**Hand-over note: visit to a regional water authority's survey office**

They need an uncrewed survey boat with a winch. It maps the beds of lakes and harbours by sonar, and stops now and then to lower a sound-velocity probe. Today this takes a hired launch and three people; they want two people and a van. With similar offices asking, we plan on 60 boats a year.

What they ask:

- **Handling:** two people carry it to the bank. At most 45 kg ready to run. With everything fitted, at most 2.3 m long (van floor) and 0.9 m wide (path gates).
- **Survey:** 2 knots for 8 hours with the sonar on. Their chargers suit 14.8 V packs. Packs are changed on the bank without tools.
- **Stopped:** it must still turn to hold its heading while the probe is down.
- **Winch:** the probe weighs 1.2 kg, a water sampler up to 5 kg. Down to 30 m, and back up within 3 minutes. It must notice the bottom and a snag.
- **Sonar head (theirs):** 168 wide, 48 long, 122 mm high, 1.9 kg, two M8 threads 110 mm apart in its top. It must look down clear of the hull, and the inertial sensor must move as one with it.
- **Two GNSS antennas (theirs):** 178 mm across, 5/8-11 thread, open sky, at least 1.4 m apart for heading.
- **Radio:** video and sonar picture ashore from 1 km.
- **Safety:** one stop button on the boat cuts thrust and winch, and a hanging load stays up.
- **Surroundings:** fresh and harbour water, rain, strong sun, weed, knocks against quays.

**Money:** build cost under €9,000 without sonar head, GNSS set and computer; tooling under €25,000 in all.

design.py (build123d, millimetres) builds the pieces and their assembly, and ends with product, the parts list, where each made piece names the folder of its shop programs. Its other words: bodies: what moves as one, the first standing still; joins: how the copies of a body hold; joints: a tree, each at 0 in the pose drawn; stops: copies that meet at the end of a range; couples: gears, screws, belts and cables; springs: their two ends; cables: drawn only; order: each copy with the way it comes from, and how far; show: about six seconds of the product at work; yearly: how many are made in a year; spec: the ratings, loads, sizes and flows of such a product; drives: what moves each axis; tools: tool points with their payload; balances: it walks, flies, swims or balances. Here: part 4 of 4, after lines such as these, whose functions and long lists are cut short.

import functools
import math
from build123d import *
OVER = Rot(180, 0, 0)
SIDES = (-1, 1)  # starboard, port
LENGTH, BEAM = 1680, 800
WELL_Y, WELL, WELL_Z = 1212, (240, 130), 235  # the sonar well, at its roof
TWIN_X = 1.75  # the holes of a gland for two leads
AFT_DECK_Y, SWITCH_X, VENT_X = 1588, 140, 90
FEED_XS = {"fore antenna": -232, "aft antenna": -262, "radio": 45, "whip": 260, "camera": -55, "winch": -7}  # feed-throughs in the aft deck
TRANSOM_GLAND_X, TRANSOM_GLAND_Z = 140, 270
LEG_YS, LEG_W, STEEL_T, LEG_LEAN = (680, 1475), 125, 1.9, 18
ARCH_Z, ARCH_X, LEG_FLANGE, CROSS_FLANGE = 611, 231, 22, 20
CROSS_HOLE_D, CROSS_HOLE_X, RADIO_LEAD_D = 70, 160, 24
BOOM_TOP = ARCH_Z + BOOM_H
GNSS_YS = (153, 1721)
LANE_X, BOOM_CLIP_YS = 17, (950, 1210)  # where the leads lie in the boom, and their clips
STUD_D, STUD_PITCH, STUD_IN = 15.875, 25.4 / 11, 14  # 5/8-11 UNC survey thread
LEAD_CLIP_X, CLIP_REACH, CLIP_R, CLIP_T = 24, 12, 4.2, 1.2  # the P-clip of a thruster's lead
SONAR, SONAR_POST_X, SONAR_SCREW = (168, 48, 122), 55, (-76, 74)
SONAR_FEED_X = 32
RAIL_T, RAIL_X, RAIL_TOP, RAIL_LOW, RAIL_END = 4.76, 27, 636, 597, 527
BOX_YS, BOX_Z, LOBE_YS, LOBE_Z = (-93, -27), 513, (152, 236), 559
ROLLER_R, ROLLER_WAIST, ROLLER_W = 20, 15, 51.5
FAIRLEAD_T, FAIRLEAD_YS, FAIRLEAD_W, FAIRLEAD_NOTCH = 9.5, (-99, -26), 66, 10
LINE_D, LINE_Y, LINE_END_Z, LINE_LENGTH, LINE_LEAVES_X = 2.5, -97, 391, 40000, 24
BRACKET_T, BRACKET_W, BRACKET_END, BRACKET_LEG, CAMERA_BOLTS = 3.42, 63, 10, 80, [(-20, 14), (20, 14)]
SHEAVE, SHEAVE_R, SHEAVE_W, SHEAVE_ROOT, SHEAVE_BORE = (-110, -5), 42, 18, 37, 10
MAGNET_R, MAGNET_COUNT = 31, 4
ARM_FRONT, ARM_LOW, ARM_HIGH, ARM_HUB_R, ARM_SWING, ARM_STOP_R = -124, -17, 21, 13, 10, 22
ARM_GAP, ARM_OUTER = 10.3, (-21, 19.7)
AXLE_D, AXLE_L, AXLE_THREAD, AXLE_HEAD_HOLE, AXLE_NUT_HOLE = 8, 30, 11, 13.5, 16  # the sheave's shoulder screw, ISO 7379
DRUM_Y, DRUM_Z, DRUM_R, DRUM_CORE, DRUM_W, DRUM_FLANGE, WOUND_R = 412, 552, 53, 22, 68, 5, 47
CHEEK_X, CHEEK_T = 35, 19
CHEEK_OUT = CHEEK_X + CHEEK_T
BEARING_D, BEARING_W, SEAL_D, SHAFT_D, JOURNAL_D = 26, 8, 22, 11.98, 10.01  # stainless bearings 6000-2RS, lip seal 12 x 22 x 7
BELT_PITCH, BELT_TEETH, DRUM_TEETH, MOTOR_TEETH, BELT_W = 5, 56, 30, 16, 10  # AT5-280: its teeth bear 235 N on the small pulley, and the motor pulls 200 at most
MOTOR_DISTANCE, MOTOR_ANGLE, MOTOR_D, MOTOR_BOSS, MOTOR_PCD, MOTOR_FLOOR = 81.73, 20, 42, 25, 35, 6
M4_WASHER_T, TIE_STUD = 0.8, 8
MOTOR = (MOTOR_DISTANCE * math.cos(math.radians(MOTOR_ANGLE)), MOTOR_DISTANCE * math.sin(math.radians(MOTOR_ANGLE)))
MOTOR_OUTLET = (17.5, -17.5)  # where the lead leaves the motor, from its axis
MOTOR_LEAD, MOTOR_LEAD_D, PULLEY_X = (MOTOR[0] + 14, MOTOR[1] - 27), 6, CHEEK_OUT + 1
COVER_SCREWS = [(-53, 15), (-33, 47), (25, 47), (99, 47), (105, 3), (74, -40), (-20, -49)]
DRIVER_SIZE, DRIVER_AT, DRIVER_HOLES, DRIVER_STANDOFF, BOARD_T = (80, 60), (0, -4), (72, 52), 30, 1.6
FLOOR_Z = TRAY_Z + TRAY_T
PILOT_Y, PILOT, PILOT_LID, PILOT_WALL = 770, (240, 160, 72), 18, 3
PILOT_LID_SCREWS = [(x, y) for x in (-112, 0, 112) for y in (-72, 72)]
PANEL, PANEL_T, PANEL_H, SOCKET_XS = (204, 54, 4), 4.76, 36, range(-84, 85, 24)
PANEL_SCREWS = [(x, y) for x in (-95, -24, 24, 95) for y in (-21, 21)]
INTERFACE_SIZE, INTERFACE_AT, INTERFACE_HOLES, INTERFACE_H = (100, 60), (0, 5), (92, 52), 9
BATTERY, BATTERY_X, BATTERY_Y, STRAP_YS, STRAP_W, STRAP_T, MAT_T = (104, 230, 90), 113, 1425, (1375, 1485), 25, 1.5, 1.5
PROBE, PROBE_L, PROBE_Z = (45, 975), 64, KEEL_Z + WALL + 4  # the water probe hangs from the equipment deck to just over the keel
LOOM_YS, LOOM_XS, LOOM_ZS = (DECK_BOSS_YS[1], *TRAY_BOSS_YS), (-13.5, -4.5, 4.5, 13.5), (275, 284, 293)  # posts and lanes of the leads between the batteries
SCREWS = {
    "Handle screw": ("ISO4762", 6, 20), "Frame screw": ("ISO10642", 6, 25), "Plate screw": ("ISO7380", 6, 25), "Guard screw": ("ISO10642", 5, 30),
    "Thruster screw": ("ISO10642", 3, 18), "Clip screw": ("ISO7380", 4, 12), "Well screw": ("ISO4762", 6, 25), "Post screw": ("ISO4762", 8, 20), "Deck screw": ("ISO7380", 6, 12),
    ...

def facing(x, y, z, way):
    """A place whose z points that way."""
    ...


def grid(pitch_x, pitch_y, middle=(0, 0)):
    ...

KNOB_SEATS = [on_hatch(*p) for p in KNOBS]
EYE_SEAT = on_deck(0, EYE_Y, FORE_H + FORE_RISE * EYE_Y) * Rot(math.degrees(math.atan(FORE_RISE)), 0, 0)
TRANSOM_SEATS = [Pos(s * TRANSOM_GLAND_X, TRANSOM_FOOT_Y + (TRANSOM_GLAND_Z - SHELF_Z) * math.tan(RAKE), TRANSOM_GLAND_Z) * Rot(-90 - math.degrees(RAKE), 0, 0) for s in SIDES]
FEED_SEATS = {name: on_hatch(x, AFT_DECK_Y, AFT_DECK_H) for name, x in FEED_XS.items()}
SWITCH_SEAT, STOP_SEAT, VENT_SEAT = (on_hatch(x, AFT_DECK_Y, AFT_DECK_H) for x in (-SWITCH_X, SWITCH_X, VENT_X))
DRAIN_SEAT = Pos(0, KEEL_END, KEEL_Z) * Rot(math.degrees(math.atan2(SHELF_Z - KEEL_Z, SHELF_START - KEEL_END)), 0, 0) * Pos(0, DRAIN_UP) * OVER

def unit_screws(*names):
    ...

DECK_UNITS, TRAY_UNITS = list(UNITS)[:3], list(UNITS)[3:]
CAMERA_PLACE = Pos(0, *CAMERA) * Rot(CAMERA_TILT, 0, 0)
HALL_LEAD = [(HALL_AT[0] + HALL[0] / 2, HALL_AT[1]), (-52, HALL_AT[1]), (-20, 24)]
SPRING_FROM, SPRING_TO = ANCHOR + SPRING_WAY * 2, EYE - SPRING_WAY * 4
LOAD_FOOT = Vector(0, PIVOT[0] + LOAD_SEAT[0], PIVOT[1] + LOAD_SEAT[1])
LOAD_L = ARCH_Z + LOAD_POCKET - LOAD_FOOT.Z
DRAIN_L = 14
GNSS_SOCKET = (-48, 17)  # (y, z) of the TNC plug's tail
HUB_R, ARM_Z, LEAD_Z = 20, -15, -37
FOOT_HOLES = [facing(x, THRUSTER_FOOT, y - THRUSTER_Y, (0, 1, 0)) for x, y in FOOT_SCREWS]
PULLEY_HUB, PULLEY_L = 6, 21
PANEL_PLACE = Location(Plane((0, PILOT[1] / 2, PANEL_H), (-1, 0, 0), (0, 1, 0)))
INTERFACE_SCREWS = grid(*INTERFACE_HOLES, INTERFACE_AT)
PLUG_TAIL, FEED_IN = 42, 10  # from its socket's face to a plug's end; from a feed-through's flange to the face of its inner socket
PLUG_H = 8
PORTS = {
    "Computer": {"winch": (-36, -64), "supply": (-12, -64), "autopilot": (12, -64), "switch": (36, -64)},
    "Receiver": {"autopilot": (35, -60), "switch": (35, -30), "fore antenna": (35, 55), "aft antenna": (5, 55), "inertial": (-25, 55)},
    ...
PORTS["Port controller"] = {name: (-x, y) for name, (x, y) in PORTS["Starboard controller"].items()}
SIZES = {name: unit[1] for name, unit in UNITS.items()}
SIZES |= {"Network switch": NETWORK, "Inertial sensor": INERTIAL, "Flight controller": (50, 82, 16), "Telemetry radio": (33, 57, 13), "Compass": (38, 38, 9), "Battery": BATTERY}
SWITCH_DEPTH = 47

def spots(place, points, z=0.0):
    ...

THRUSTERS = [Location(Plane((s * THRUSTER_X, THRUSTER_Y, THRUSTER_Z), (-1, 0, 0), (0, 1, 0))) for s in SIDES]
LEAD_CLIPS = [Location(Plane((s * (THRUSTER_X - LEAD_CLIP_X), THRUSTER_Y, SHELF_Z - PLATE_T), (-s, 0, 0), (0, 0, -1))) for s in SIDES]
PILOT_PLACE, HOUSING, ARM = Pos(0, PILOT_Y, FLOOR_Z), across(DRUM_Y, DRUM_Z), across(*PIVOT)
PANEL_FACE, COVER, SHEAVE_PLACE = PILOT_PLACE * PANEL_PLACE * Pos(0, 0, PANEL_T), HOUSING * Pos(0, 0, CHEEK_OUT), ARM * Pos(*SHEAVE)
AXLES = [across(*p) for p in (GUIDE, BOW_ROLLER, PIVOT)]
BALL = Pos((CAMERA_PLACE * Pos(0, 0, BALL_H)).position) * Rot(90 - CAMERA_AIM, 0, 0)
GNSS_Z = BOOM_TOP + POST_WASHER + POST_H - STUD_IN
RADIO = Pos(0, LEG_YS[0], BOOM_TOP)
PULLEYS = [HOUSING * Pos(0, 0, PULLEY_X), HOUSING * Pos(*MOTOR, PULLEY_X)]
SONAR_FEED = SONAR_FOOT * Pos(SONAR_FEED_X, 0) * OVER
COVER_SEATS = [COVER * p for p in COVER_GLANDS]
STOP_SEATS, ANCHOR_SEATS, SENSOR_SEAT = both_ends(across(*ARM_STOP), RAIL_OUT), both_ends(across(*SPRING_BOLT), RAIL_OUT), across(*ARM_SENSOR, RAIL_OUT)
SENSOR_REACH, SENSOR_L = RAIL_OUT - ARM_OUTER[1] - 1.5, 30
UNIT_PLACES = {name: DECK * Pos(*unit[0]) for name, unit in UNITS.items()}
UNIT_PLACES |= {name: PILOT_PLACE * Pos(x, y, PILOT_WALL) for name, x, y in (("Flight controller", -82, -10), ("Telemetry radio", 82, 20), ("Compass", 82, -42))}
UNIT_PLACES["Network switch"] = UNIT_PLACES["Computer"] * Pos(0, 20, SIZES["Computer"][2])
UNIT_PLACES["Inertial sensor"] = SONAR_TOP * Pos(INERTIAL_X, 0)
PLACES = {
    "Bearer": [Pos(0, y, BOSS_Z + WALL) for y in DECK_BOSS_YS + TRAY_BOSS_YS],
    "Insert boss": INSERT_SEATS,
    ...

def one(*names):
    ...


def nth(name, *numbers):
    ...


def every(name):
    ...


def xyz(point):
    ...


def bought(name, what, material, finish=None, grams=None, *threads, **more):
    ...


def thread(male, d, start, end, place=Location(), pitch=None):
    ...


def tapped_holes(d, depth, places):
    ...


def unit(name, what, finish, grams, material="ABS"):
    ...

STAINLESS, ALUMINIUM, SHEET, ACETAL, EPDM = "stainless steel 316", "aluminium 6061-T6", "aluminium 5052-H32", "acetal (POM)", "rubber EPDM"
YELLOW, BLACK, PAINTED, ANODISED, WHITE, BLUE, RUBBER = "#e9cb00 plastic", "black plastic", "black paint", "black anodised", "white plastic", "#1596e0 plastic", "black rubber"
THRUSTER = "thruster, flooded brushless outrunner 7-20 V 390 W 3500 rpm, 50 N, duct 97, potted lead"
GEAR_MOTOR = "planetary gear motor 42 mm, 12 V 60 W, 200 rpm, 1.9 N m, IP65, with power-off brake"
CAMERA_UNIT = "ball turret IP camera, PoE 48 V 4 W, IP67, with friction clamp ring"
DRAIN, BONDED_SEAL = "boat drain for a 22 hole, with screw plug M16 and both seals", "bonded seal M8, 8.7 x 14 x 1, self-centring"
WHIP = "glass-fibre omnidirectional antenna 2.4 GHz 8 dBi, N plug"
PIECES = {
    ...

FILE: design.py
    **bought("Drain socket", DRAIN, "PA6-GF30", BLACK, 6, thread(True, 22, 0, -DRAIN_L, pitch=1.5), thread(False, 16, 3, -DRAIN_L)), **bought("Drain plug", DRAIN, "PA6-GF30", BLACK, 5, thread(True, 16, 3, -8)),
    **bought("Drain nut", "panel nut M22 x 1.5", "PA6-GF30", BLACK, 3, thread(False, 22, 0, 5, pitch=1.5)),
    **bought("Water probe", "two-pin water probe M8 x 1, 5 V", "PVC", BLACK, 6, thread(True, 8, 0, PROBE_L, pitch=1)),
    **bought("Main switch", "battery main switch 48 V 100 A, IP67, for a 22 hole", "PA6-GF30", BLACK, 90, thread(True, 22, 0, -14, pitch=1.5)),
    **bought("Stop button", "emergency stop button 24 V 3 A, IP67, for a 22 hole", "PA6", "red plastic", 50, thread(True, 22, 0, -14, pitch=1.5)),
    **bought("Switch nut", "panel nut M22 x 1.5", "PA6-GF30", BLACK, 3, thread(False, 22, 0, 5, pitch=1.5)),
    **bought("Duct", THRUSTER, "PC", BLACK, 125, *tapped_holes(3, 7, FOOT_HOLES)), **bought("Duct screw", THRUSTER, STAINLESS, None, 0.8), **bought("Nose screw", THRUSTER, STAINLESS, None, 1.3),
    **bought("Stator base", THRUSTER, "PC", BLACK, 20), **bought("Nose cone", THRUSTER, "PC", BLACK, 22), **bought("Stator", THRUSTER, "copper", None, 42),
    **bought("Thruster bush", THRUSTER, ACETAL, WHITE, 0.2), **bought("Rotor", THRUSTER, STAINLESS, None, 55), **bought("Collar", THRUSTER, STAINLESS, None, 3),
    **bought("Starboard propeller", THRUSTER, "PC", BLUE, 15), **bought("Port propeller", THRUSTER, "PC", BLUE, 15),
    **bought("Sonar head", "compact multibeam sonar head, PoE 48 V 20 W, potted lead", "PVC", "#242426 plastic", 1900, *tapped_holes(8, 16, spots(Location(), grid(2 * SONAR_POST_X, 0), SONAR[2]))),
    **unit("Computer", "fanless survey computer 12 V 25 W", "dark grey paint", 950, ALUMINIUM), **unit("Receiver", "dual-antenna GNSS receiver, PoE 48 V 5 W", "grey paint", 600, ALUMINIUM),
    **unit("Inertial sensor", "inertial sensor 12 V 1 W, IP68", "red paint", 60, ALUMINIUM), **unit("Network radio", "Ethernet radio bridge 2.4 GHz, PoE 48 V 8 W", "grey paint", 190, ALUMINIUM),
    **unit("Network switch", "PoE Ethernet switch, five ports, 12 V in, 60 W", BLACK, 240), **unit("Fuse block", "fuse block with two 50 A fuses, minus bar and a 5 V sensor for volts and amps", BLACK, 160),
    **unit("Contactor", "contactor 100 A, coil 12 V 3 W, with a minus bar, a terminal strip and fused outlets 2 x 30 A, 15 A and 10 A", BLACK, 300),
    **unit("Converter", "DC converter 9-18 V to 12 V 10 A, with four fused outlets", "aluminium", 250, ALUMINIUM),
    **unit("Starboard controller", "brushless speed controller 7-26 V 120 A, reversing", "blue paint", 160, ALUMINIUM), **unit("Port controller", "brushless speed controller 7-26 V 120 A, reversing", "blue paint", 160, ALUMINIUM),
    **unit("Flight controller", "autopilot module 5 V 2 W", BLACK, 40), **unit("Telemetry radio", "control and telemetry radio 900 MHz, 5 V 1 W", BLACK, 25), **unit("Compass", "GPS and compass module 5 V 0.3 W", BLACK, 17),
    **unit("Battery", "high-energy lithium-polymer battery 14.8 V 70 Ah with protection board and thermistor", "dark grey plastic", 4300),
    **bought("Strap", "hook-and-loop battery strap 25 wide", "fabric", "black fabric", 9, flexible=True),
    **bought("Autopilot case", "flanged enclosure 240 x 160 x 90, IP65, base", "PC", "light grey plastic", 400, *tapped_holes(4, 12, spots(Location(), PILOT_LID_SCREWS, PILOT[2])),
             *tapped_holes(3, 6, spots(Location(), INTERFACE_SCREWS, INTERFACE_H)), *tapped_holes(3, 9, spots(PANEL_PLACE, PANEL_SCREWS))),
    **bought("Autopilot lid", "flanged enclosure 240 x 160 x 90, IP65, lid with seal", "PC", "light grey plastic", 185),
    **bought("Socket", "keyed circular panel socket M12, 60 V 4 A", "brass C360", "nickel", 14, thread(True, 12, 0, -12), thread(True, 12, 3, 12, pitch=1)),
    **bought("Plug", "keyed circular cable plug M12, 60 V 4 A", "PA6", BLACK, 14, thread(False, 12, 4, 12, pitch=1)),
    **bought("Post washer", "penny washer 8.4 x 30 x 2.5", STAINLESS, None, 13), **bought("Plate washer", "large washer ISO 7093, 6.4 x 18 x 1.6", STAINLESS, None, 2.8),
    **bought("Grommet", "split grommet for a 24 hole, bore 6", EPDM, RUBBER, 4), **bought("Lead seal", "cable seal for a 6 hole and a lead of 4", EPDM, RUBBER, 0.1),
    **bought("GNSS antenna", "GNSS survey antenna 178, 5 V 0.3 W over the coax, TNC, 5/8-11 socket", "ASA", "#dcdcd4 plastic", 480, thread(False, STUD_D, 0, STUD_IN, pitch=round(STUD_PITCH, 3))),
    **bought("Radio bulkhead", "N bulkhead socket, crimped", "brass C360", "nickel", 40, thread(True, 16, 0, -12, pitch=1.058), thread(True, 16, 4, 16, pitch=1.058)),
    **bought("Bulkhead nut", "N bulkhead nut 5/8-24", "brass C360", "nickel", 3, thread(False, 16, 0, 3, pitch=1.058)),
    **bought("Radio ferrule", WHIP, ALUMINIUM, "chrome", 75, thread(False, 16, 5, 16, pitch=1.058)), **bought("Radome tube", WHIP, "PVC", WHITE, 70), **bought("Radome cap", WHIP, "PVC", WHITE, 3),
    **bought("Camera base", CAMERA_UNIT, "aluminium A380", "white paint", 170, *tapped_holes(5, 10, [Pos(*p) * OVER for p in CAMERA_BOLTS])),
    **bought("Camera ball", CAMERA_UNIT, "aluminium A380", "white paint", 190), **bought("Camera window", CAMERA_UNIT, "PC", BLACK, 3), **bought("Camera lamps", CAMERA_UNIT, "PC", "light grey plastic", 1),
    **bought("Axle bush", "flanged polymer bush 12 x 14 x 9", ACETAL, "#d8cf9a plastic", 0.8), **bought("Sheave bush", "flanged polymer bush 8 x 10 x 7.5", ACETAL, "#d8cf9a plastic", 0.4),
    **bought("Wave washer", "wave spring washer 12 x 18 x 0.15, for 12 mm shaft, free height 1.9, 13 N at 1.2", "stainless spring steel 301", STAINLESS, 0.16, flexible=True),
    **bought("Shim", "shim washer DIN 988 12 x 18 x 0.2", STAINLESS, None, 0.2),
    **bought("Shoulder screw", "shoulder screw ISO 7379 8 x 30, M6", STAINLESS, None, 19, thread(True, 6, -AXLE_L, -AXLE_L - AXLE_THREAD)),
    **bought("Line counter", "two-channel Hall sensor 5 V 10 mA, potted", "PA6", BLACK, 5),
    **bought("Arm sensor", "linear Hall sensor M8 x 1, 5 V 10 mA", STAINLESS, None, 9, thread(True, 8, 0, SENSOR_L, pitch=1)),
    **bought("Tie", "hexagon spacer M4 x 70, male and female", STAINLESS, "blackened steel", 22, thread(False, 4, -CHEEK_X, 14 - CHEEK_X), thread(True, 4, CHEEK_X, CHEEK_X + TIE_STUD)),
    **bought("Standoff", "hexagon standoff M3 x 30, male and female", "brass C360", "nickel", 6, thread(True, 3, 0, -6), thread(False, 3, DRIVER_STANDOFF, DRIVER_STANDOFF - 7)),
    **bought("Shaft seal", "rotary shaft seal 12 x 22 x 7, type AS, NBR, stainless spring", "rubber NBR", RUBBER, 3), **bought("Circlip", "circlip DIN 471 10 x 1", "stainless spring steel 301", STAINLESS, 0.4, flexible=True),
    **bought("Wound line", f"braided polyethylene line {LINE_D} mm, {LINE_LENGTH // 1000} m", "cord", BLUE, 145), **bought("Line end", "heat-shrink whipping of the line's end", "PVC", BLUE, 0.2),
    **bought("Gear motor", GEAR_MOTOR, "steel C45", "zinc steel", 720, *tapped_holes(4, 8, spots(Location(), grid(*[MOTOR_PCD / 2**0.5] * 2)))), **bought("Motor shaft", GEAR_MOTOR, "steel C45", "steel", 13),
    **bought("Drum pulley", f"timing pulley AT5, {DRUM_TEETH} teeth, bore 10", ALUMINIUM, "aluminium", 76, thread(False, 4, JOURNAL_D / 2, 17, facing(0, 0, PULLEY_HUB / 2, (0, 1, 0)))),
    **bought("Motor pulley", f"timing pulley AT5, {MOTOR_TEETH} teeth, bore 8", ALUMINIUM, "aluminium", 19, thread(False, 4, 4, 9, facing(0, 0, PULLEY_HUB / 2, (0, 1, 0)))),
    **bought("Belt", f"timing belt AT5-{BELT_TEETH * BELT_PITCH}, {BELT_W} wide, steel cords", "rubber", RUBBER, 9),
}

BODIES = {
    "hull": one("Hull"),
    "starboard rotor": one("Rotor", "Collar", "Starboard propeller"),
    "port rotor": ["Rotor-2", "Collar-2", "Port propeller-1"],
    "drum": one("Drum", "Drum shaft", "Drum pin", "Wound line", "Circlip", "Drum pulley", "Set screw") + nth("Inner ring", 1, 2),
    "motor shaft": one("Motor shaft", "Motor pulley") + ["Set screw-2"],
    "guide roller": ["Roller-1", *nth("Axle bush", 1, 2)],
    "bow roller": ["Roller-2", *nth("Axle bush", 3, 4)],
    "arm": one("Tension arm", "Shoulder screw", "M6 nut", "Line counter", "Counter cover") + nth("Axle bush", 5, 6) + every("Counter screw") + every("M3 insert") + every("M6 washer")[-1:] + every("Magnet")[MAGNET_COUNT:],
    "sheave": one("Sheave") + every("Sheave bush") + every("Magnet")[:MAGNET_COUNT],
    "line end": one("Line end"),
    "camera": one("Camera ball", "Camera window", "Camera lamps"),
}

# The arches are MAG-welded, with every lap sealed all round so that no spray wicks under the coat, then zinc plated and powder coated.
# Their feet are bedded in marine sealant, and so are the screws through them. The insert bosses are spin-welded, the bearers hot-gas welded.
# Screws in metal without a lock nut take medium thread locker; those in the hull's inserts, but for the knobs, have a nylon patch.
JOINS = [
    *[["Hull-1", copy, "weld"] for copy in every("Insert boss") + every("Bearer")],
    *[[leg, f"Cross member-{k // 2 + 1}", "weld"] for k, leg in enumerate(every("Leg"))],
    *[[f"Saddle-{k}", f"Cross member-{k}", "weld"] for k in (1, 2)],
    *[[nut, f"Saddle-{k // 4 + 1}", "press"] for k, nut in enumerate(every("Clinch nut"))],
    *[[bush, ("Roller-1", "Roller-2", "Tension arm-1")[k // 2], "press"] for k, bush in enumerate(every("Axle bush"))],
    *[[bush, "Sheave-1", "press"] for bush in every("Sheave bush")],
    *[[insert, "Tension arm-1", "press"] for insert in every("M3 insert")],  # knurled, and melted in with a hot tip
    *[[magnet, "Sheave-1" if k < MAGNET_COUNT else "Tension arm-1", "glue"] for k, magnet in enumerate(every("Magnet"))], ["Line counter-1", "Tension arm-1", "glue"],
    *[[f"{name}-{k}", cheek, "press"] for name in ("Outer ring", "Shaft seal") for k, cheek in enumerate(one("Starboard cheek", "Port cheek"), 1)],
    *[[f"Inner ring-{k}", "Drum shaft-1", "press"] for k in (1, 2)],
    ["Drum pin-1", "Drum shaft-1", "press"], ["Wound line-1", "Drum-1", "linked"], ["Circlip-1", "Drum shaft-1", "snap"],
    ["Camera window-1", "Camera ball-1", "glue"], ["Camera lamps-1", "Camera window-1", "glue"],
    ["Grommet-1", "Saddle-1", "snap"], ["Lead seal-1", "Port cheek-1", "press"],
    *[[mat, "Battery tray-1", "glue"] for mat in every("Battery mat")], *[[clip, "Boom-1", "glue"] for clip in every("Boom clip")],
    # These four modules stand on pads of adhesive tape
    *[[copy, "Autopilot case-1", "glue"] for copy in one("Flight controller", "Telemetry radio", "Compass")], ["Network switch-1", "Computer-1", "glue"],
    *[[strap, piece, "tie"] for k, strap in enumerate(every("Strap")) for piece in (f"Battery-{k // 2 + 1}", "Battery tray-1")],
]

X_AXIS, LINE_R = [1, 0, 0], WOUND_R - LINE_D / 2
BELT_RATIO, MOTOR_RPM, MOTOR_TORQUE, PROPELLER_RPM = DRUM_TEETH / MOTOR_TEETH, 200, 1.9, 3500
MOTOR_AMPS, AMPS_LIMIT = 5, 6.7  # rated, and the most that the winch board lets through
DRUM_TORQUE = 0.95 * MOTOR_TORQUE * BELT_RATIO
NOTCH, CAST = (0, LINE_Y, BOX_Z - FAIRLEAD_T), (-90, LINE_LENGTH - 2000)  # line paid out, from home to the last turns


def hinge(name, moves, place, on="hull", axis=X_AXIS, **more):
    return {"name": name, "type": "hinge", "on": on, "moves": moves, "at": xyz(place), "axis": axis, **more}


JOINTS = [
    hinge("starboard propeller", "starboard rotor", THRUSTERS[0], axis=[0, 1, 0]),
    hinge("port propeller", "port rotor", THRUSTERS[1], axis=[0, 1, 0]),
    # Range and ratio are those of the full drum; its radius falls as the line runs out, so the whole cast takes 170 turns
    hinge("winch", "drum", HOUSING, range=[-round(depth / math.radians(LINE_R)) for depth in CAST[::-1]]),
    hinge("winch motor", "motor shaft", PULLEYS[1]),
    hinge("guide roller", "guide roller", AXLES[0]),
    hinge("bow roller", "bow roller", AXLES[1]),
    hinge("tension arm", "arm", ARM, axis=[-1, 0, 0], range=[0, ARM_SWING]),
    hinge("sheave", "sheave", SHEAVE_PLACE, on="arm"),
    {"name": "cast", "type": "cord", "on": "hull", "moves": "line end", "at": xyz(NOTCH), "axis": [0, 0, -1], "range": list(CAST)},
    {"name": "camera", "type": "ball", "on": "hull", "moves": "camera", "at": xyz(BALL), "axis": xyz(Plane(BALL).z_dir), "range": {"tilt": [-40, 40], "lean": [-40, 40], "turn": [-180, 180]},
     "holds_by": one("Camera base", "Camera ball")},
]


# Cables

def cable(d, corners, finish=RUBBER, radius=None, bodies=("hull", "hull")):
    """A lead that runs straight from corner to corner and is bent round each."""
    p = [Vector(xyz(c)) for c in corners]
    ways = [(b - a).normalized() for a, b in zip(p, p[1:])]
    wants = [0, *((radius or 4 * d) * math.tan(math.radians(a.get_angle(b)) / 2) for a, b in zip(ways, ways[1:])), 0]
    share = [min(1, (b - a).length / (u + v + 1e-9)) for a, b, u, v in zip(p, p[1:], wants, wants[1:])]
    cuts = [want * min(a, b) for want, a, b in zip(wants, [1, *share], [*share, 1])]
    points = []
    for a, b, way, u, v in zip(p, p[1:], ways, cuts, cuts[1:]):
        points += [(a + way * u, way)] + [(b - way * v, way)] * ((b - a).length - u - v > 1)
    points[-1] = (p[-1], ways[-1])
    return {"d": d, "finish": finish, "through": [[bodies[k == len(points) - 1], [round(v, 2) for v in at], xyz(way)] for k, (at, way) in enumerate(points)]}


def on_axis(place, *heights):
    return [(place * Pos(0, 0, h)).position for h in heights]


def port(name, socket, z, place=None):
    """A plug on a bought unit, and the corner over it where its lead turns."""
    at = ((place or UNIT_PLACES[name]) * Pos(*PORTS[name][socket], SIZES[name][2] + PLUG_H)).position
    return [at, Vector(at.X, at.Y, z)]


def link(d, z, a, b, *between, finish=RUBBER):
    return cable(d, [*port(*a, z), *between, *port(*b, z)[::-1]], finish)


# The autopilot's sockets, from port to starboard
SOCKETS = dict(zip(("antenna", "supply", "port controller", "water", "battery", "starboard controller", "computer", "receiver"), PLACES["Socket"]))


def plug(name, z):
    """From the height z down to the autopilot's plug."""
    tail, knee = on_axis(SOCKETS[name], PLUG_TAIL, PLUG_TAIL + 22)
    return [Vector(knee.X, knee.Y, z), knee, tail]


def hanging(seat, depth, z):
    """From this deep behind a seat, on along its axis to the height z."""
    start, on = on_axis(seat, -depth, -depth - 1)
    return [start, start + (on - start) * ((z - start.Z) / (on.Z - start.Z))]


def over_deck(name):
    return on_axis(FEED_SEATS[name], 2 * PLUG_TAIL, PLUG_TAIL)


def under_deck(name, z):
    return hanging(FEED_SEATS[name], FEED_IN + PLUG_TAIL, z)


def switch_pole(seat, dx, z):
    return hanging(seat * Pos(dx, 0), SWITCH_DEPTH, z)


def lane(column, z, enter, leave):
    return [(LOOM_XS[column], y, z) for y in (enter, leave)]


def thruster_lead(k, s):
    """From the nose cone through its clip beside the duct, under the stern and up the transom."""
    nose, (x, _, z) = (THRUSTERS[k] * Pos(0, 12, LEAD_Z)).position, (LEAD_CLIPS[k] * Pos(CLIP_REACH, 0, CLIP_R)).position
    socket, over = port(("Starboard controller", "Port controller")[k], "motor", TRANSOM_GLAND_Z + 5)
    return cable(6, [nose, (nose.X, nose.Y, z), (x, nose.Y, z), (x, 1706, z), *on_axis(TRANSOM_SEATS[k], 48, -30), over, socket], radius=19)


def line():
    """From under the drum over the guide roller, under the sheave, over the bow roller and down through the notch."""
    r, sheave = ROLLER_WAIST + LINE_D / 2, SHEAVE_PLACE.position
    wheels = [("hull", HOUSING.position, -LINE_R), ("hull", AXLES[0].position, r), ("arm", sheave, -SHEAVE_ROOT - LINE_D / 2), ("hull", AXLES[1].position, r), ("hull", Vector(NOTCH) + (0, 0, FAIRLEAD_T + 3), 0)]
    points = []
    for (body, a, ra), (next_body, b, rb) in zip(wheels, wheels[1:]):
        way = (b - a).normalized().rotate(Axis.X, -math.degrees(math.asin((rb - ra) / (b - a).length)))
        over = way.cross(Vector(-1, 0, 0)) * -1
        points += [[body, xyz(a + over * ra), xyz(way)], [next_body, xyz(b + over * rb), xyz(way)]]
    down, points[0][1][0] = [0, 0, -1], LINE_LEAVES_X
    return {"d": LINE_D, "finish": BLUE, "through": [*points[:-1], ["hull", xyz(Vector(NOTCH) + (0, 0, FAIRLEAD_T)), down], ["hull", xyz(NOTCH), down], ["line end", [0, LINE_Y, LINE_END_Z + 10], down]]}


HIGH_LANE, LOW_LANE = BOOM_TOP - 7.5, ARCH_Z + 10  # heights of the leads in the boom
COAX_Z = GNSS_Z + GNSS_SOCKET[1]
BOARD_TOP, INTERFACE_TOP = CHEEK_OUT + DRIVER_STANDOFF + BOARD_T, INTERFACE_H + BOARD_T
# On the winch board. Supply and motor have lying headers of unlike pitch (MSTBA 5.08, GMSTBA 7.62), whose plugs stand 15 high and point aft, with 60 free behind them.
TERMINALS = {"supply": (30.5, 12), "motor": (30.5, -13), "brake": (28.2, -25), "link": (-20, 25), "counter": (-34, 12), "arm": (-34, -10)}
# On the interface board
HEADERS = {name: (x, 24) for name, x in zip(list(SOCKETS)[1:], (36, 26, 16, 4, -8, -19, -31))}
MODULE_HEADERS = {"controller": (-40, -2), "radio": (40, -8)}
LOW, MID, TOP = LOOM_ZS
FROM_MOTOR = on_axis(HOUSING * Pos(*MOTOR) * Pos(*MOTOR_OUTLET), CHEEK_OUT - MOTOR_FLOOR - 98, -20) + on_axis(HOUSING * Pos(*MOTOR_LEAD), 15, BOARD_TOP - 4)
RED, GREY, PATCH = "red plastic", "grey plastic", "blue plastic"


def in_cover(*corners):
    """Corners in the belt cover: aft and up from the drum's axis, and height over the winch board."""
    return [(HOUSING * Pos(u, v, BOARD_TOP + h)).position for u, v, h in corners]


def terminal(name, rise):
    """Down into a standing header."""
    return on_axis(HOUSING * Pos(*DRIVER_AT, BOARD_TOP) * Pos(*TERMINALS[name]), rise, 0)


def power_terminal(name, reach):
    """Forward into a lying header."""
    u, v = (a + b for a, b in zip(DRIVER_AT, TERMINALS[name]))
    return in_cover((u + reach, v, 4.5), (u, v, 4.5))


def header(at, z=50):
    return on_axis(PILOT_PLACE * Pos(*INTERFACE_AT) * Pos(*at), INTERFACE_TOP, z)


def coax_down(name, x, z):
    """Both GNSS leads leave the boom together and drop behind the starboard aft leg."""
    return [(x, AFT_DECK_Y, z), (FEED_XS[name] + 60, AFT_DECK_Y, z), *over_deck(name)]


def sensor_lead(start, dz, name, *loop):
    """Through the twin gland, and in a loop that lets the cover come off."""
    outside, far = (p + (0, 0, dz) for p in on_axis(COVER_SEATS[1], 45, -72))
    return [*start, outside, far, (BOARD_TOP + 17.5, far.Y, far.Z), *loop, *terminal(name, 17.5)]


def from_main_gland(dz):
    """The winch lead's sheath ends in its gland; the cores go on in loops that let the cover come off."""
    return [p + (0, 0, dz) for p in on_axis(COVER_SEATS[0], -10, -26)]


# Rails: both batteries, 14.8 V (16.8 full), 2 x 50 A fuses -> main switch -> contactor, and back between the minus bars: a silicone core of 10 mm2 for each pole, 63 A at most.
#   Behind the contactor: each speed controller (fuse 30 A, 24 A at full thrust; a core of 6 mm2 for each pole) and the winch's bridge (fuse 10 A, 2 x 1 mm2).
#   Ahead of it: the converter (fuse 15 A, 2 x 1.5 mm2). Its 12 V, 7 A of 10, go by four fused leads of 2 x 0.75 mm2 to the computer, the autopilot (5 V 1 A from the interface board),
#   the network switch (PoE 48 V, 38 W of 60: sonar, camera, network radio, receiver with inertial sensor and GNSS antennas) and the contactor's terminal strip.
# Stop: from that strip the 12 V run through the stop button to the contactor's coil (0.25 A) and the winch's brake (0.33 A). The button cuts all three drives
#   and drops the brake, whatever the winch board does; that board's logic stays on the 12 V ahead of the button, and keeps its count.
# Thrusters: three phases from their speed controllers, which take a pulse signal from the autopilot; sensorless, no brake.
# Winch motor (5 A, held to 6.7 A by a shunt and its amplifier) and brake: a transistor bridge and a low-side switch on the winch board, by the motor lead.
#   The winch lead has the bridge's pair and 4 x 0.25 mm2: 12 V, the 12 V behind the button, and RS-485, which runs on from the terminal strip to the computer.
# Line counter and arm sensor: 5 V and inputs of the winch board. A pull of 10 N over the probe's own, or a third over it for a heavy probe, stops the hoist:
#   at the fairlead that is home, below it a snag. The last half metre goes at creep speed, and the current limit follows the counted depth, so that the motor never pulls over 100 N.
# The fuse block's sensor (volts, amps) and the water probe: inputs of the autopilot, which reports them ashore and turns for home.
# By coax: the GNSS antennas to the receiver, the tall antenna to the network radio (video, sonar, desktop), the whip on the aft deck to the autopilot's radio.
CABLES = [
    line(),
    # Along the boom, each to its plug on the aft deck
    cable(3, [(0, GNSS_YS[0] + GNSS_SOCKET[0], COAX_Z), (0, 50, COAX_Z - 14), (LANE_X, 50, HIGH_LANE), (LANE_X, 1540, HIGH_LANE), (4, 1580, HIGH_LANE), *coax_down("fore antenna", 4, 586)], radius=26),
    cable(3, [(0, GNSS_YS[1] - GNSS_SOCKET[0], COAX_Z), (0, 1850, COAX_Z), (0, 1830, LOW_LANE), (-26, 1750, LOW_LANE), (-26, 1660, LOW_LANE), *coax_down("aft antenna", -26, 594)], radius=26),
    cable(4, [*on_axis(CAMERA_PLACE, 0, -36), (16, -36, RAIL_TOP + 9), (16, 14, RAIL_TOP + 9), (-LANE_X, 60, HIGH_LANE), (-LANE_X, 1580, HIGH_LANE), (-4, 1625, HIGH_LANE), (-12, 1655, 580), (-55, 1690, 525),
              *over_deck("camera")], WHITE, radius=40),
    cable(7, [*on_axis(COVER_SEATS[0], -10, 62), (LANE_X, 578, 592), (LANE_X, 608, LOW_LANE), (LANE_X, 1660, LOW_LANE), (-5, 1725, 545), *over_deck("winch")], radius=40),
    cable(4, [*on_axis(RADIO, -18, -128), (-CROSS_HOLE_X + 20, LEG_YS[0], 515), (-CROSS_HOLE_X - 25, LEG_YS[0], 634), (-CROSS_HOLE_X, 765, 622), (-60, 790, 602), (-LANE_X, 800, 604), (-LANE_X, 860, LOW_LANE),
              (-LANE_X, 1700, LOW_LANE), (30, 1765, 590), (45, 1690, 510), *over_deck("radio")], radius=60),

    # Winch
    cable(4, [*from_main_gland(-1.5), *in_cover((58, 28, 16), (58, -24, 16), (92, -24, 10)), *power_terminal("supply", 62)], RED),
    cable(3, [*from_main_gland(2), *in_cover((50, 38, 10), (30, 20, 20.7), (30, -12, 20.7), (-20, -12, 20.7)), *terminal("link", 20.7)], GREY),
    cable(4, [*FROM_MOTOR, *power_terminal("motor", 42)]),
    cable(1.5, [*FROM_MOTOR, *in_cover((80, -29, 4), (56, -32, 16)), *terminal("brake", 16)], GREY),  # the brake's pair shares the motor lead's sheath through the cheek
    cable(2.5, sensor_lead([*(p.position for p in spots(ARM, HALL_LEAD, ARM_OUTER[0] + 3.5)), (-LANE_X, 164, 627), (-LANE_X, 200, 627), (LANE_X, 232, 627), (LANE_X, 268, 627), (24, 278, 598)],
                           TWIN_X, "counter", *in_cover((-34, 36, 17.5))), bodies=("arm", "hull")),
    cable(2.5, sensor_lead(on_axis(SENSOR_SEAT, SENSOR_L - SENSOR_REACH, 38), -TWIN_X, "arm")),

    # Power
    *[cable(6, [*port("Battery", pole, 292, place), (48 * s, y, 292), *port("Fuse block", f"{side} {pole}", 245)[::-1]], finish)
      for s, side, place in zip(SIDES, ("starboard", "port"), PLACES["Battery"]) for pole, y, finish in (("plus", 1358, RED), ("minus", 1376, RUBBER))],
    cable(6, [*port("Fuse block", "plus", 259), (-46, 1476, 259), (-46, 1560, 259), *switch_pole(SWITCH_SEAT, -4, 259)[::-1]], RED),
    cable(6, [*switch_pole(SWITCH_SEAT, 4, 267), (-48, 1552, 267), *port("Contactor", "plus", 267)[::-1]], RED),
    link(6, 258, ("Fuse block", "minus"), ("Contactor", "minus"), (20, 1468, 258)),
    *[link(5, 251, ("Contactor", f"{side} plus"), (f"{side.title()} controller", "plus"), (44 * s, 1562, 251), finish=RED) for s, side in zip(SIDES, ("starboard", "port"))],
    *[link(5, 251, ("Contactor", f"{side} minus"), (f"{side.title()} controller", "minus"), (52 * s, 1550, 251)) for s, side in zip(SIDES, ("starboard", "port"))],
    *[thruster_lead(k, s) for k, s in enumerate(SIDES)],
    link(7, 257, ("Contactor", "converter"), ("Converter", "input")), link(5, 251, ("Converter", "contactor"), ("Contactor", "12 V")),
    cable(4, [*switch_pole(STOP_SEAT, 0, 262), (48, 1556, 262), *port("Contactor", "stop", 262)[::-1]], "yellow plastic"),
    cable(7, [*under_deck("winch", 258), *port("Contactor", "winch", 258)[::-1]]),

    # The loom: all that runs fore and aft lies in the three saddles, and leaves the batteries free to lift out.
    cable(3, [*under_deck("fore antenna", TOP), (-200, 1564, TOP), (-45, 1564, TOP), *lane(1, TOP, 1526, 1160), *port("Receiver", "fore antenna", TOP)[::-1]]),
    cable(3, [*under_deck("aft antenna", TOP), (-215, 1552, TOP), (-50, 1552, TOP), *lane(0, TOP, 1518, 1180), *port("Receiver", "aft antenna", TOP)[::-1]]),
    cable(4, [*under_deck("camera", TOP), *lane(2, TOP, 1545, 1160), *port("Network switch", "camera", TOP)[::-1]], PATCH),

    cable(5, [*port("Converter", "switch", TOP), *lane(3, TOP, 1560, 1180), *port("Network switch", "supply", TOP)[::-1]]),
    cable(3, [*port("Starboard controller", "signal", MID), (-50, 1556, MID), *lane(0, MID, 1520, 1045), *plug("starboard controller", MID)], GREY),
    cable(4, [*under_deck("radio", MID), *lane(1, MID, 1545, 1045), *port("Network radio", "antenna", MID)[::-1]]),
    cable(3, [*port("Port controller", "signal", MID), (50, 1560, MID), *lane(2, MID, 1526, 1045), *plug("port controller", MID)], GREY),
    cable(3, [*under_deck("whip", MID), (200, 1550, MID), (50, 1548, MID), *lane(3, MID, 1515, 1050), *plug("antenna", MID)]),
    cable(3, [*port("Fuse block", "sense", LOW), *lane(0, LOW, 1380, 1045), *plug("battery", LOW)], GREY),
    cable(5, [*port("Converter", "autopilot", LOW), *lane(1, LOW, 1540, 1040), *plug("supply", LOW)]),
    cable(3, [*port("Contactor", "computer", LOW), *lane(2, LOW, 1490, 1045), *port("Computer", "winch", LOW)[::-1]], GREY),
    cable(5, [*port("Converter", "computer", LOW), *lane(3, LOW, 1560, 1050), *port("Computer", "supply", LOW)[::-1]]),

    # Sonar and equipment deck
    cable(6, [*[(x, WELL_Y + y, z) for x, y, z in ((-SONAR_FEED_X, 0, SONAR[2] + 20), (-SONAR_FEED_X, 0, 205), (0, 20, 205), (0, 20, 150), (SONAR_FEED_X, 0, 150))], *on_axis(SONAR_FEED, PLUG_TAIL)]),
    cable(4, [*hanging(SONAR_FEED, FEED_IN + PLUG_TAIL, TOP), *port("Network switch", "sonar", TOP)[::-1]], PATCH),
    link(4, LOW, ("Inertial sensor", "receiver"), ("Receiver", "inertial"), finish=GREY),
    *[link(4, 266, (name, "switch"), ("Network switch", socket), finish=PATCH) for name, socket in (("Computer", "computer"), ("Receiver", "receiver"), ("Network radio", "radio"))],
    *[cable(4, [*port(name, "autopilot", 246), *plug(name.lower(), 246)], GREY) for name in ("Receiver", "Computer")],
    cable(3, [(*PROBE, PROBE_Z + PROBE_L), (*PROBE, 232), *plug("water", 232)], GREY),

    # In the autopilot's case
    *[cable(2.5, [*on_axis(SOCKETS[name], -12, -26), *header(at, PANEL_H + 4)[::-1]], GREY) for name, at in HEADERS.items()],
    cable(2.5, [*on_axis(SOCKETS["antenna"], -12, -26), *port("Telemetry radio", "antenna", FLOOR_Z + PANEL_H + 4)[::-1]]),
    cable(3, [*header(MODULE_HEADERS["controller"]), *port("Flight controller", "board", FLOOR_Z + 50)[::-1]], GREY),
    cable(3, [*header(MODULE_HEADERS["radio"]), *port("Telemetry radio", "board", FLOOR_Z + 50)[::-1]], GREY),
    link(3, FLOOR_Z + 44, ("Compass", "controller"), ("Flight controller", "compass"), finish=GREY),
]


# Order of assembly

UPWARD, DOWNWARD, PORT, STARBOARD, AFT = [0, 0, 1], [0, 0, -1], [1, 0, 0], [-1, 0, 0], [0, 1, 0]


def put(copies, way=None, travel=150):
    return {"put": copies, "from": way, "travel": travel} if way else {"put": copies}


def fit(name, *numbers, travel=None):
    """Steps that bring copies along their own axes, those of one direction together."""
    steps, travel = {}, travel or SCREWS.get(name, (0, 0, 25))[2] + 15
    for k in numbers or range(1, len(PLACES[name]) + 1):
        way = xyz(Plane(PLACES[name][k - 1]).z_dir)
        steps.setdefault(tuple(way), put([], way, travel))["put"].append(f"{name}-{k}")
    return list(steps.values())


def by_hatch(name, numbers, first=20):
    """Steps for what goes on from inside the hull, each copy by its own way through the hatch."""
    steps = []
    for k in numbers:
        at, free = on_axis(PLACES[name][k - 1], 0, first)
        steps.append({"put": [f"{name}-{k}"], "path": [xyz(free - at), xyz((0, 0, 300 - free.Z)), xyz((-free.X, BATTERY_Y - free.Y, 0)), [0, 0, 250]]})
    return steps


def group(name, *steps):
    return {"group": name, "steps": list(steps)}


def thruster_steps(k, s):
    side = ("starboard", "port")[k - 1]
    parts = [f"{name}-{k}" for name in ("Duct", "Stator base", "Nose cone", "Stator", "Rotor", "Collar")] + [f"{side.title()} propeller-1"]
    four = range(4 * k - 3, 4 * k + 1)
    return [group(f"{side} drive", put([f"Thruster plate-{k}"]), put([f"Guard-{k}"], DOWNWARD), *fit("Guard screw", 3 * k - 2, 3 * k - 1, 3 * k), *fit("Lead clip", k), *fit("Clip screw", k),
                  put(parts + nth("Thruster bush", 2 * k - 1, 2 * k) + nth("Nose screw", 2 * k - 1, 2 * k) + nth("Duct screw", *four), AFT), *fit("Thruster screw", *four)),
            put([f"@{side} drive"], DOWNWARD), *fit("Plate washer", *four), *fit("Plate screw", *four)]


def arch_steps(k):
    return [group(f"saddle {k}", put([f"Saddle-{k}"]), *fit("Clinch nut", *range(4 * k - 3, 4 * k + 1), travel=15)),
            group(f"arch {k}", put([f"Cross member-{k}"]), put([f"Leg-{2 * k - 1}"], STARBOARD), put([f"Leg-{2 * k}"], PORT), put([f"@saddle {k}"], UPWARD)),
            put([f"@arch {k}"], UPWARD, 400)]


def roller_steps(k):
    return group(f"roller {k}", put([f"Roller-{k}"]), *fit("Axle bush", 2 * k - 1, 2 * k), put([f"Axle sleeve-{k}"], PORT, 70))


DECK_SCREWS = len(unit_screws(*DECK_UNITS))
ORDER = [
    put(one("Hull")),
    *fit("Insert boss", travel=300), put(every("Bearer"), UPWARD, 400), *fit("Insert", travel=300), *fit("Spare screw"),
    put(one("Bow eye", "Bow ring"), xyz(Plane(EYE_SEAT).z_dir), 120),
    *fit("Gland", travel=80), put(one("Vent"), xyz(Plane(VENT_SEAT).z_dir)), *by_hatch("Gland nut", (1, 2, 3)),
    *fit("Coax feed-through", travel=80), *fit("Network feed-through", 1, travel=80), *fit("Winch feed-through", travel=80), *by_hatch("Feed-through nut", range(1, len(FEED_SEATS) + 1)),
    put(one("Drain socket", "Drain plug"), xyz(Plane(DRAIN_SEAT).z_dir)), *by_hatch("Drain nut", [1]),
    put(one("Main switch", "Stop button"), xyz(Plane(SWITCH_SEAT).z_dir)), *by_hatch("Switch nut", (1, 2), 50),
    *thruster_steps(1, -1), *thruster_steps(2, 1),

    group("panel", put(one("Connector plate")), *fit("Socket")),
    group("autopilot", put(one("Autopilot case")), put(one("Interface board", "Flight controller", "Telemetry radio", "Compass"), UPWARD), *fit("Board screw", 1, 2, 3, 4, travel=90),
          put(["@panel"], AFT), *fit("Panel screw"), put(one("Autopilot lid"), UPWARD), *fit("Lid screw")),
    group("deck", put(one("Equipment deck")), put(["@autopilot"], UPWARD), *fit("Flange screw", travel=120), *fit("M4 nut", 1, 2, 3, 4), put(one(*DECK_UNITS), UPWARD),
          *fit("Unit screw", *range(1, DECK_SCREWS + 1)), put(one("Network switch", "Water probe"), UPWARD), *fit("Sensor nut", 3, 4, travel=80)),
    {"put": ["@deck"], "path": [[0, 0, 95], [0, 150, 0], [0, 0, 300]]}, *fit("Deck screw", 1, 2, 3, 4, travel=300),
    {"put": every("Plug"), "path": [[0, 25, 0], [0, 0, 300]]},
    group("tray", put(one("Battery tray")), put(one(*TRAY_UNITS) + every("Battery mat"), UPWARD), *fit("Unit screw", *range(DECK_SCREWS + 1, len(PLACES["Unit screw"]) + 1))),
    {"put": ["@tray"], "path": [[0, 0, 95], [0, -160, 0], [0, 0, 300]]}, *fit("Deck screw", 5, 6, 7, 8, travel=300),
    *by_hatch("Coax plug", (1, 2, 3, 4)), *by_hatch("Network plug", [1]), *by_hatch("Winch plug", [1]), *fit("Loom post", travel=300),
    group("sonar plate", put(one("Sonar plate")), *fit("Network feed-through", 2), *fit("Feed-through nut", len(FEED_SEATS) + 1), *fit("Network plug", 2, 4),
          put(one("Inertial sensor"), UPWARD), *fit("Inertial screw")),
    group("sonar", put(one("Sonar head")), put(every("Sonar post"), UPWARD), put(["@sonar plate"], UPWARD),
          *[put([f"Seal ring-{k}", f"Seal lip-{k}"], UPWARD) for k in (1, 2)], *fit("Post screw", 1, 2), *fit("Well spacer"), put(one("Well gasket"), UPWARD)),
    put(["@sonar"], DOWNWARD, 200), *fit("Well screw", travel=150),

    put(one("Hatch gasket"), UPWARD), *fit("Frame spacer"), put(one("Hatch frame"), UPWARD), *fit("Frame screw"), *fit("Knob sleeve"),
    *arch_steps(1), *arch_steps(2), put(every("Handle"), UPWARD, 45), *fit("Handle screw", travel=45),
    group("boom", put(one("Boom")), put(every("Post washer"), UPWARD), put(nth("Antenna post", 1, 2), UPWARD), *fit("Post screw", 3, 4, travel=60),
          put(one("Radio bulkhead"), UPWARD), put(one("Bulkhead nut") + every("Boom clip"), DOWNWARD)),
    put(["@boom"], UPWARD), put(one("Grommet"), DOWNWARD, 40), *fit("M6 washer", *range(1, 9)), *fit("Boom bolt"),

    roller_steps(1), roller_steps(2),
    group("sheave", put(one("Sheave")), *fit("Sheave bush"), *fit("Magnet", *range(1, MAGNET_COUNT + 1))),
    group("arm", put(one("Tension arm")), *fit("M3 insert"), *fit("Axle bush", 5, 6), put(["Axle sleeve-3", "Stop sleeve-1"], PORT, 70), *fit("Magnet", MAGNET_COUNT + 1, MAGNET_COUNT + 2),
          put(one("Line counter"), STARBOARD), put(["@sheave"], DOWNWARD), put(one("Shoulder screw"), STARBOARD), *fit("M6 washer", 9), *fit("M6 nut"), put(one("Counter cover"), STARBOARD), *fit("Counter screw")),
    group("rails", put(one("Port rail")), *fit("Box stud"), put(one("Arm sensor"), PORT), *fit("Sensor nut", 1, 2), put(nth("Rail block", 3, 4) + one("Spring block"), STARBOARD),
          *fit("Box screw", 2, 4), *fit("Block screw", 2, 4), *fit("M8 washer", 2, 4), *fit("Axle bolt"),
          put(["@roller 1"], STARBOARD), put(["@roller 2"], STARBOARD), put(one("Load spring"), DOWNWARD), put(["@arm"], DOWNWARD), *fit("Shim", 1), *fit("Wave washer"), *fit("Shim", 2),
          put(one("Starboard rail"), STARBOARD), *fit("Box screw", 1, 3), *fit("Block screw", 1, 3), *fit("Pivot screw"),
          *fit("M8 washer", 1, 3, 5), *fit("M8 nut"), *fit("Stop screw"), *fit("M5 nut"), *fit("Spring screw"), *fit("M4 nut", 5), put(one("Arm spring"), STARBOARD),
          put(one("Fairlead"), DOWNWARD), *fit("Fairlead screw"), put(one("Camera bracket"), UPWARD), *fit("Bracket screw")),
    group("drum", put(one("Drum shaft")), put(one("Drum"), PORT), put(one("Drum pin"), UPWARD)),
    # The seals are packed with grease, and the shaft goes through their lips on a fitting sleeve.
    group("starboard cheek", put(one("Starboard cheek")), put(["Shaft seal-1"], STARBOARD), put(["Outer ring-1", "Inner ring-1"], STARBOARD)),
    group("hanger", put(one("Top plate")), put(nth("Rail block", 1, 2), UPWARD), *fit("Housing screw", 1, 2, 3, 4)),
    # The endless belt is laid round both flanged pulleys on the bench, not wound, and the three slide on together
    group("belt drive", put(one("Drum pulley", "Motor pulley")), {"put": one("Belt"), "in_place": "wound"}),
    group("belt cover", put(one("Belt cover")), *fit("Twin gland"), *fit("Vent gland"), *fit("Gland nut", 4), {"put": ["Gland nut-5"], "path": [[0, 8, 0], [-60, 0, 0]]}),
    group("winch", put(one("Port cheek")), put(["Shaft seal-2"], PORT), put(["Outer ring-2", "Inner ring-2"], PORT), put(one("Motor seal"), STARBOARD),
          put(one("Gear motor", "Motor shaft"), STARBOARD), put(one("Lead seal"), PORT), *fit("M4 washer", 1, 2, 3, 4), *fit("Motor screw"),
          put(every("Tie"), STARBOARD), put(["@drum"], STARBOARD), put(one("Shroud"), STARBOARD), put(["@starboard cheek"], STARBOARD), *fit("Tie screw"),
          put(one("Circlip"), STARBOARD), put(one("Bearing cap", "Motor cap"), STARBOARD), *fit("Cap screw", travel=60), put(["@belt drive"], PORT), *fit("Set screw", travel=70),
          *fit("Standoff"), put(one("Winch board"), PORT), *fit("Board screw", 5, 6, 7, 8), put(one("Cover gasket"), PORT), put(["@belt cover"], PORT),
          *fit("Cover sleeve", travel=70), *fit("M4 washer", *range(5, 5 + len(COVER_SCREWS))), *fit("Cover screw"), put(["@hanger"], UPWARD), *fit("Housing screw", 5, 6, 7, 8)),
    put(["@rails"], DOWNWARD, 60), put(["@winch"], DOWNWARD, 60), *fit("Rail screw"), {"put": one("Wound line"), "in_place": "wound"}, {"put": one("Line end"), "in_place": "tied"},
    put(one("Camera base", "Camera ball", "Camera window", "Camera lamps"), xyz(Plane(CAMERA_PLACE).z_dir)), *fit("Camera bolt", travel=15),
    put(every("GNSS antenna"), UPWARD), put(one("Radio ferrule", "Radome tube", "Radome cap"), UPWARD),
    *fit("Coax plug", 5, 6, 7, travel=60), *fit("Network plug", 3, travel=60), *fit("Winch plug", 2, travel=60), put(one("Control whip"), xyz(Plane(FEED_SEATS["whip"]).z_dir), 60),

    *[{"put": [copy], "path": [[0, 0, 89], [0, -60, 0], [0, 0, 190], [0, -120, 0], [500 * s, 0, 0]]} for copy, s in zip(every("Battery"), SIDES)], {"put": every("Strap"), "in_place": "tied"},
    # With the leads in place, lid and gasket are lifted, turned about 60 degrees and drawn out between the legs of one side
    *[{"put": [copy], "path": [[0, 0, 30], [0, 1000, 0]]} for copy in ("Hatch gasket-2", "Lid-1")], *fit("Knob", *range(1, 7), travel=300),
    *[{"put": nth("Knob", k, k + 1), "path": [xyz(Plane(KNOB_SEATS[0]).z_dir * 40), [0, round_arch, 0], [0, 0, 300]]} for k, round_arch in ((7, -130), (9, 130))],
]

product = {
    "name": "Uncrewed survey boat with profiling winch",
    "yearly": 60,
    "pieces": PIECES,
    "bodies": BODIES,
    "joins": JOINS,
    "joints": JOINTS,
    "stops": [{"joint": "tension arm", "at": at, "between": one("Tension arm", "Stop sleeve")} for at in (0, ARM_SWING)],
    "couples": [
        {"follows": "winch motor", "drive": "winch", "between": one("Motor pulley", "Drum pulley"), "belt": "Belt-1"},
        {"follows": "cast", "drive": "winch", "ratio": -round(math.radians(LINE_R), 3), "drum": "Drum-1"},
    ],
    "springs": [{"copy": "Arm spring-1", "from": ["hull", xyz(SPRING_FROM)], "to": ["arm", xyz(SPRING_TO)]},
                {"copy": "Load spring-1", "from": ["arm", xyz(LOAD_FOOT)], "to": ["hull", xyz(LOAD_FOOT + (0, 0, LOAD_L))]}],
    "drives": [
        *[{"joint": f"{side} propeller", "by": [f"Stator-{k}", f"Rotor-{k}"], "rated": 0.5, "peak": 0.8, "speed": 6 * PROPELLER_RPM} for k, side in enumerate(("starboard", "port"), 1)],
        {"joint": "winch", "by": one("Gear motor", "Motor shaft"), "rated": round(DRUM_TORQUE, 1), "peak": round(DRUM_TORQUE * AMPS_LIMIT / MOTOR_AMPS, 1), "speed": round(6 * MOTOR_RPM / BELT_RATIO), "brake": True},
    ],
    "tools": [{"on": "Line end-1", "at": [0, LINE_Y, LINE_END_Z], "payload_kg": 5}],
    "cables": CABLES,
    "order": ORDER,
    "show": [
        {"move": {"starboard propeller": -1440, "port propeller": 1440}, "seconds": 1.5, "steady": True},  # ahead
        {"move": {"winch": -400, "guide roller": 1126, "sheave": -478, "bow roller": 1126, "tension arm": 5}, "seconds": 1.8},
        {"move": {"winch": 0, "guide roller": 0, "sheave": 0, "bow roller": 0, "tension arm": 6}, "seconds": 1.8},
        {"move": {"starboard propeller": -2520, "port propeller": 360, "tension arm": 0}, "seconds": 1.2, "steady": True},  # a turn to port
    ],
    "balances": True,
    "spec": {"grams": 45000, "size": [BEAM, None, None], "volts": 14.8, "run_hours": 8},
}
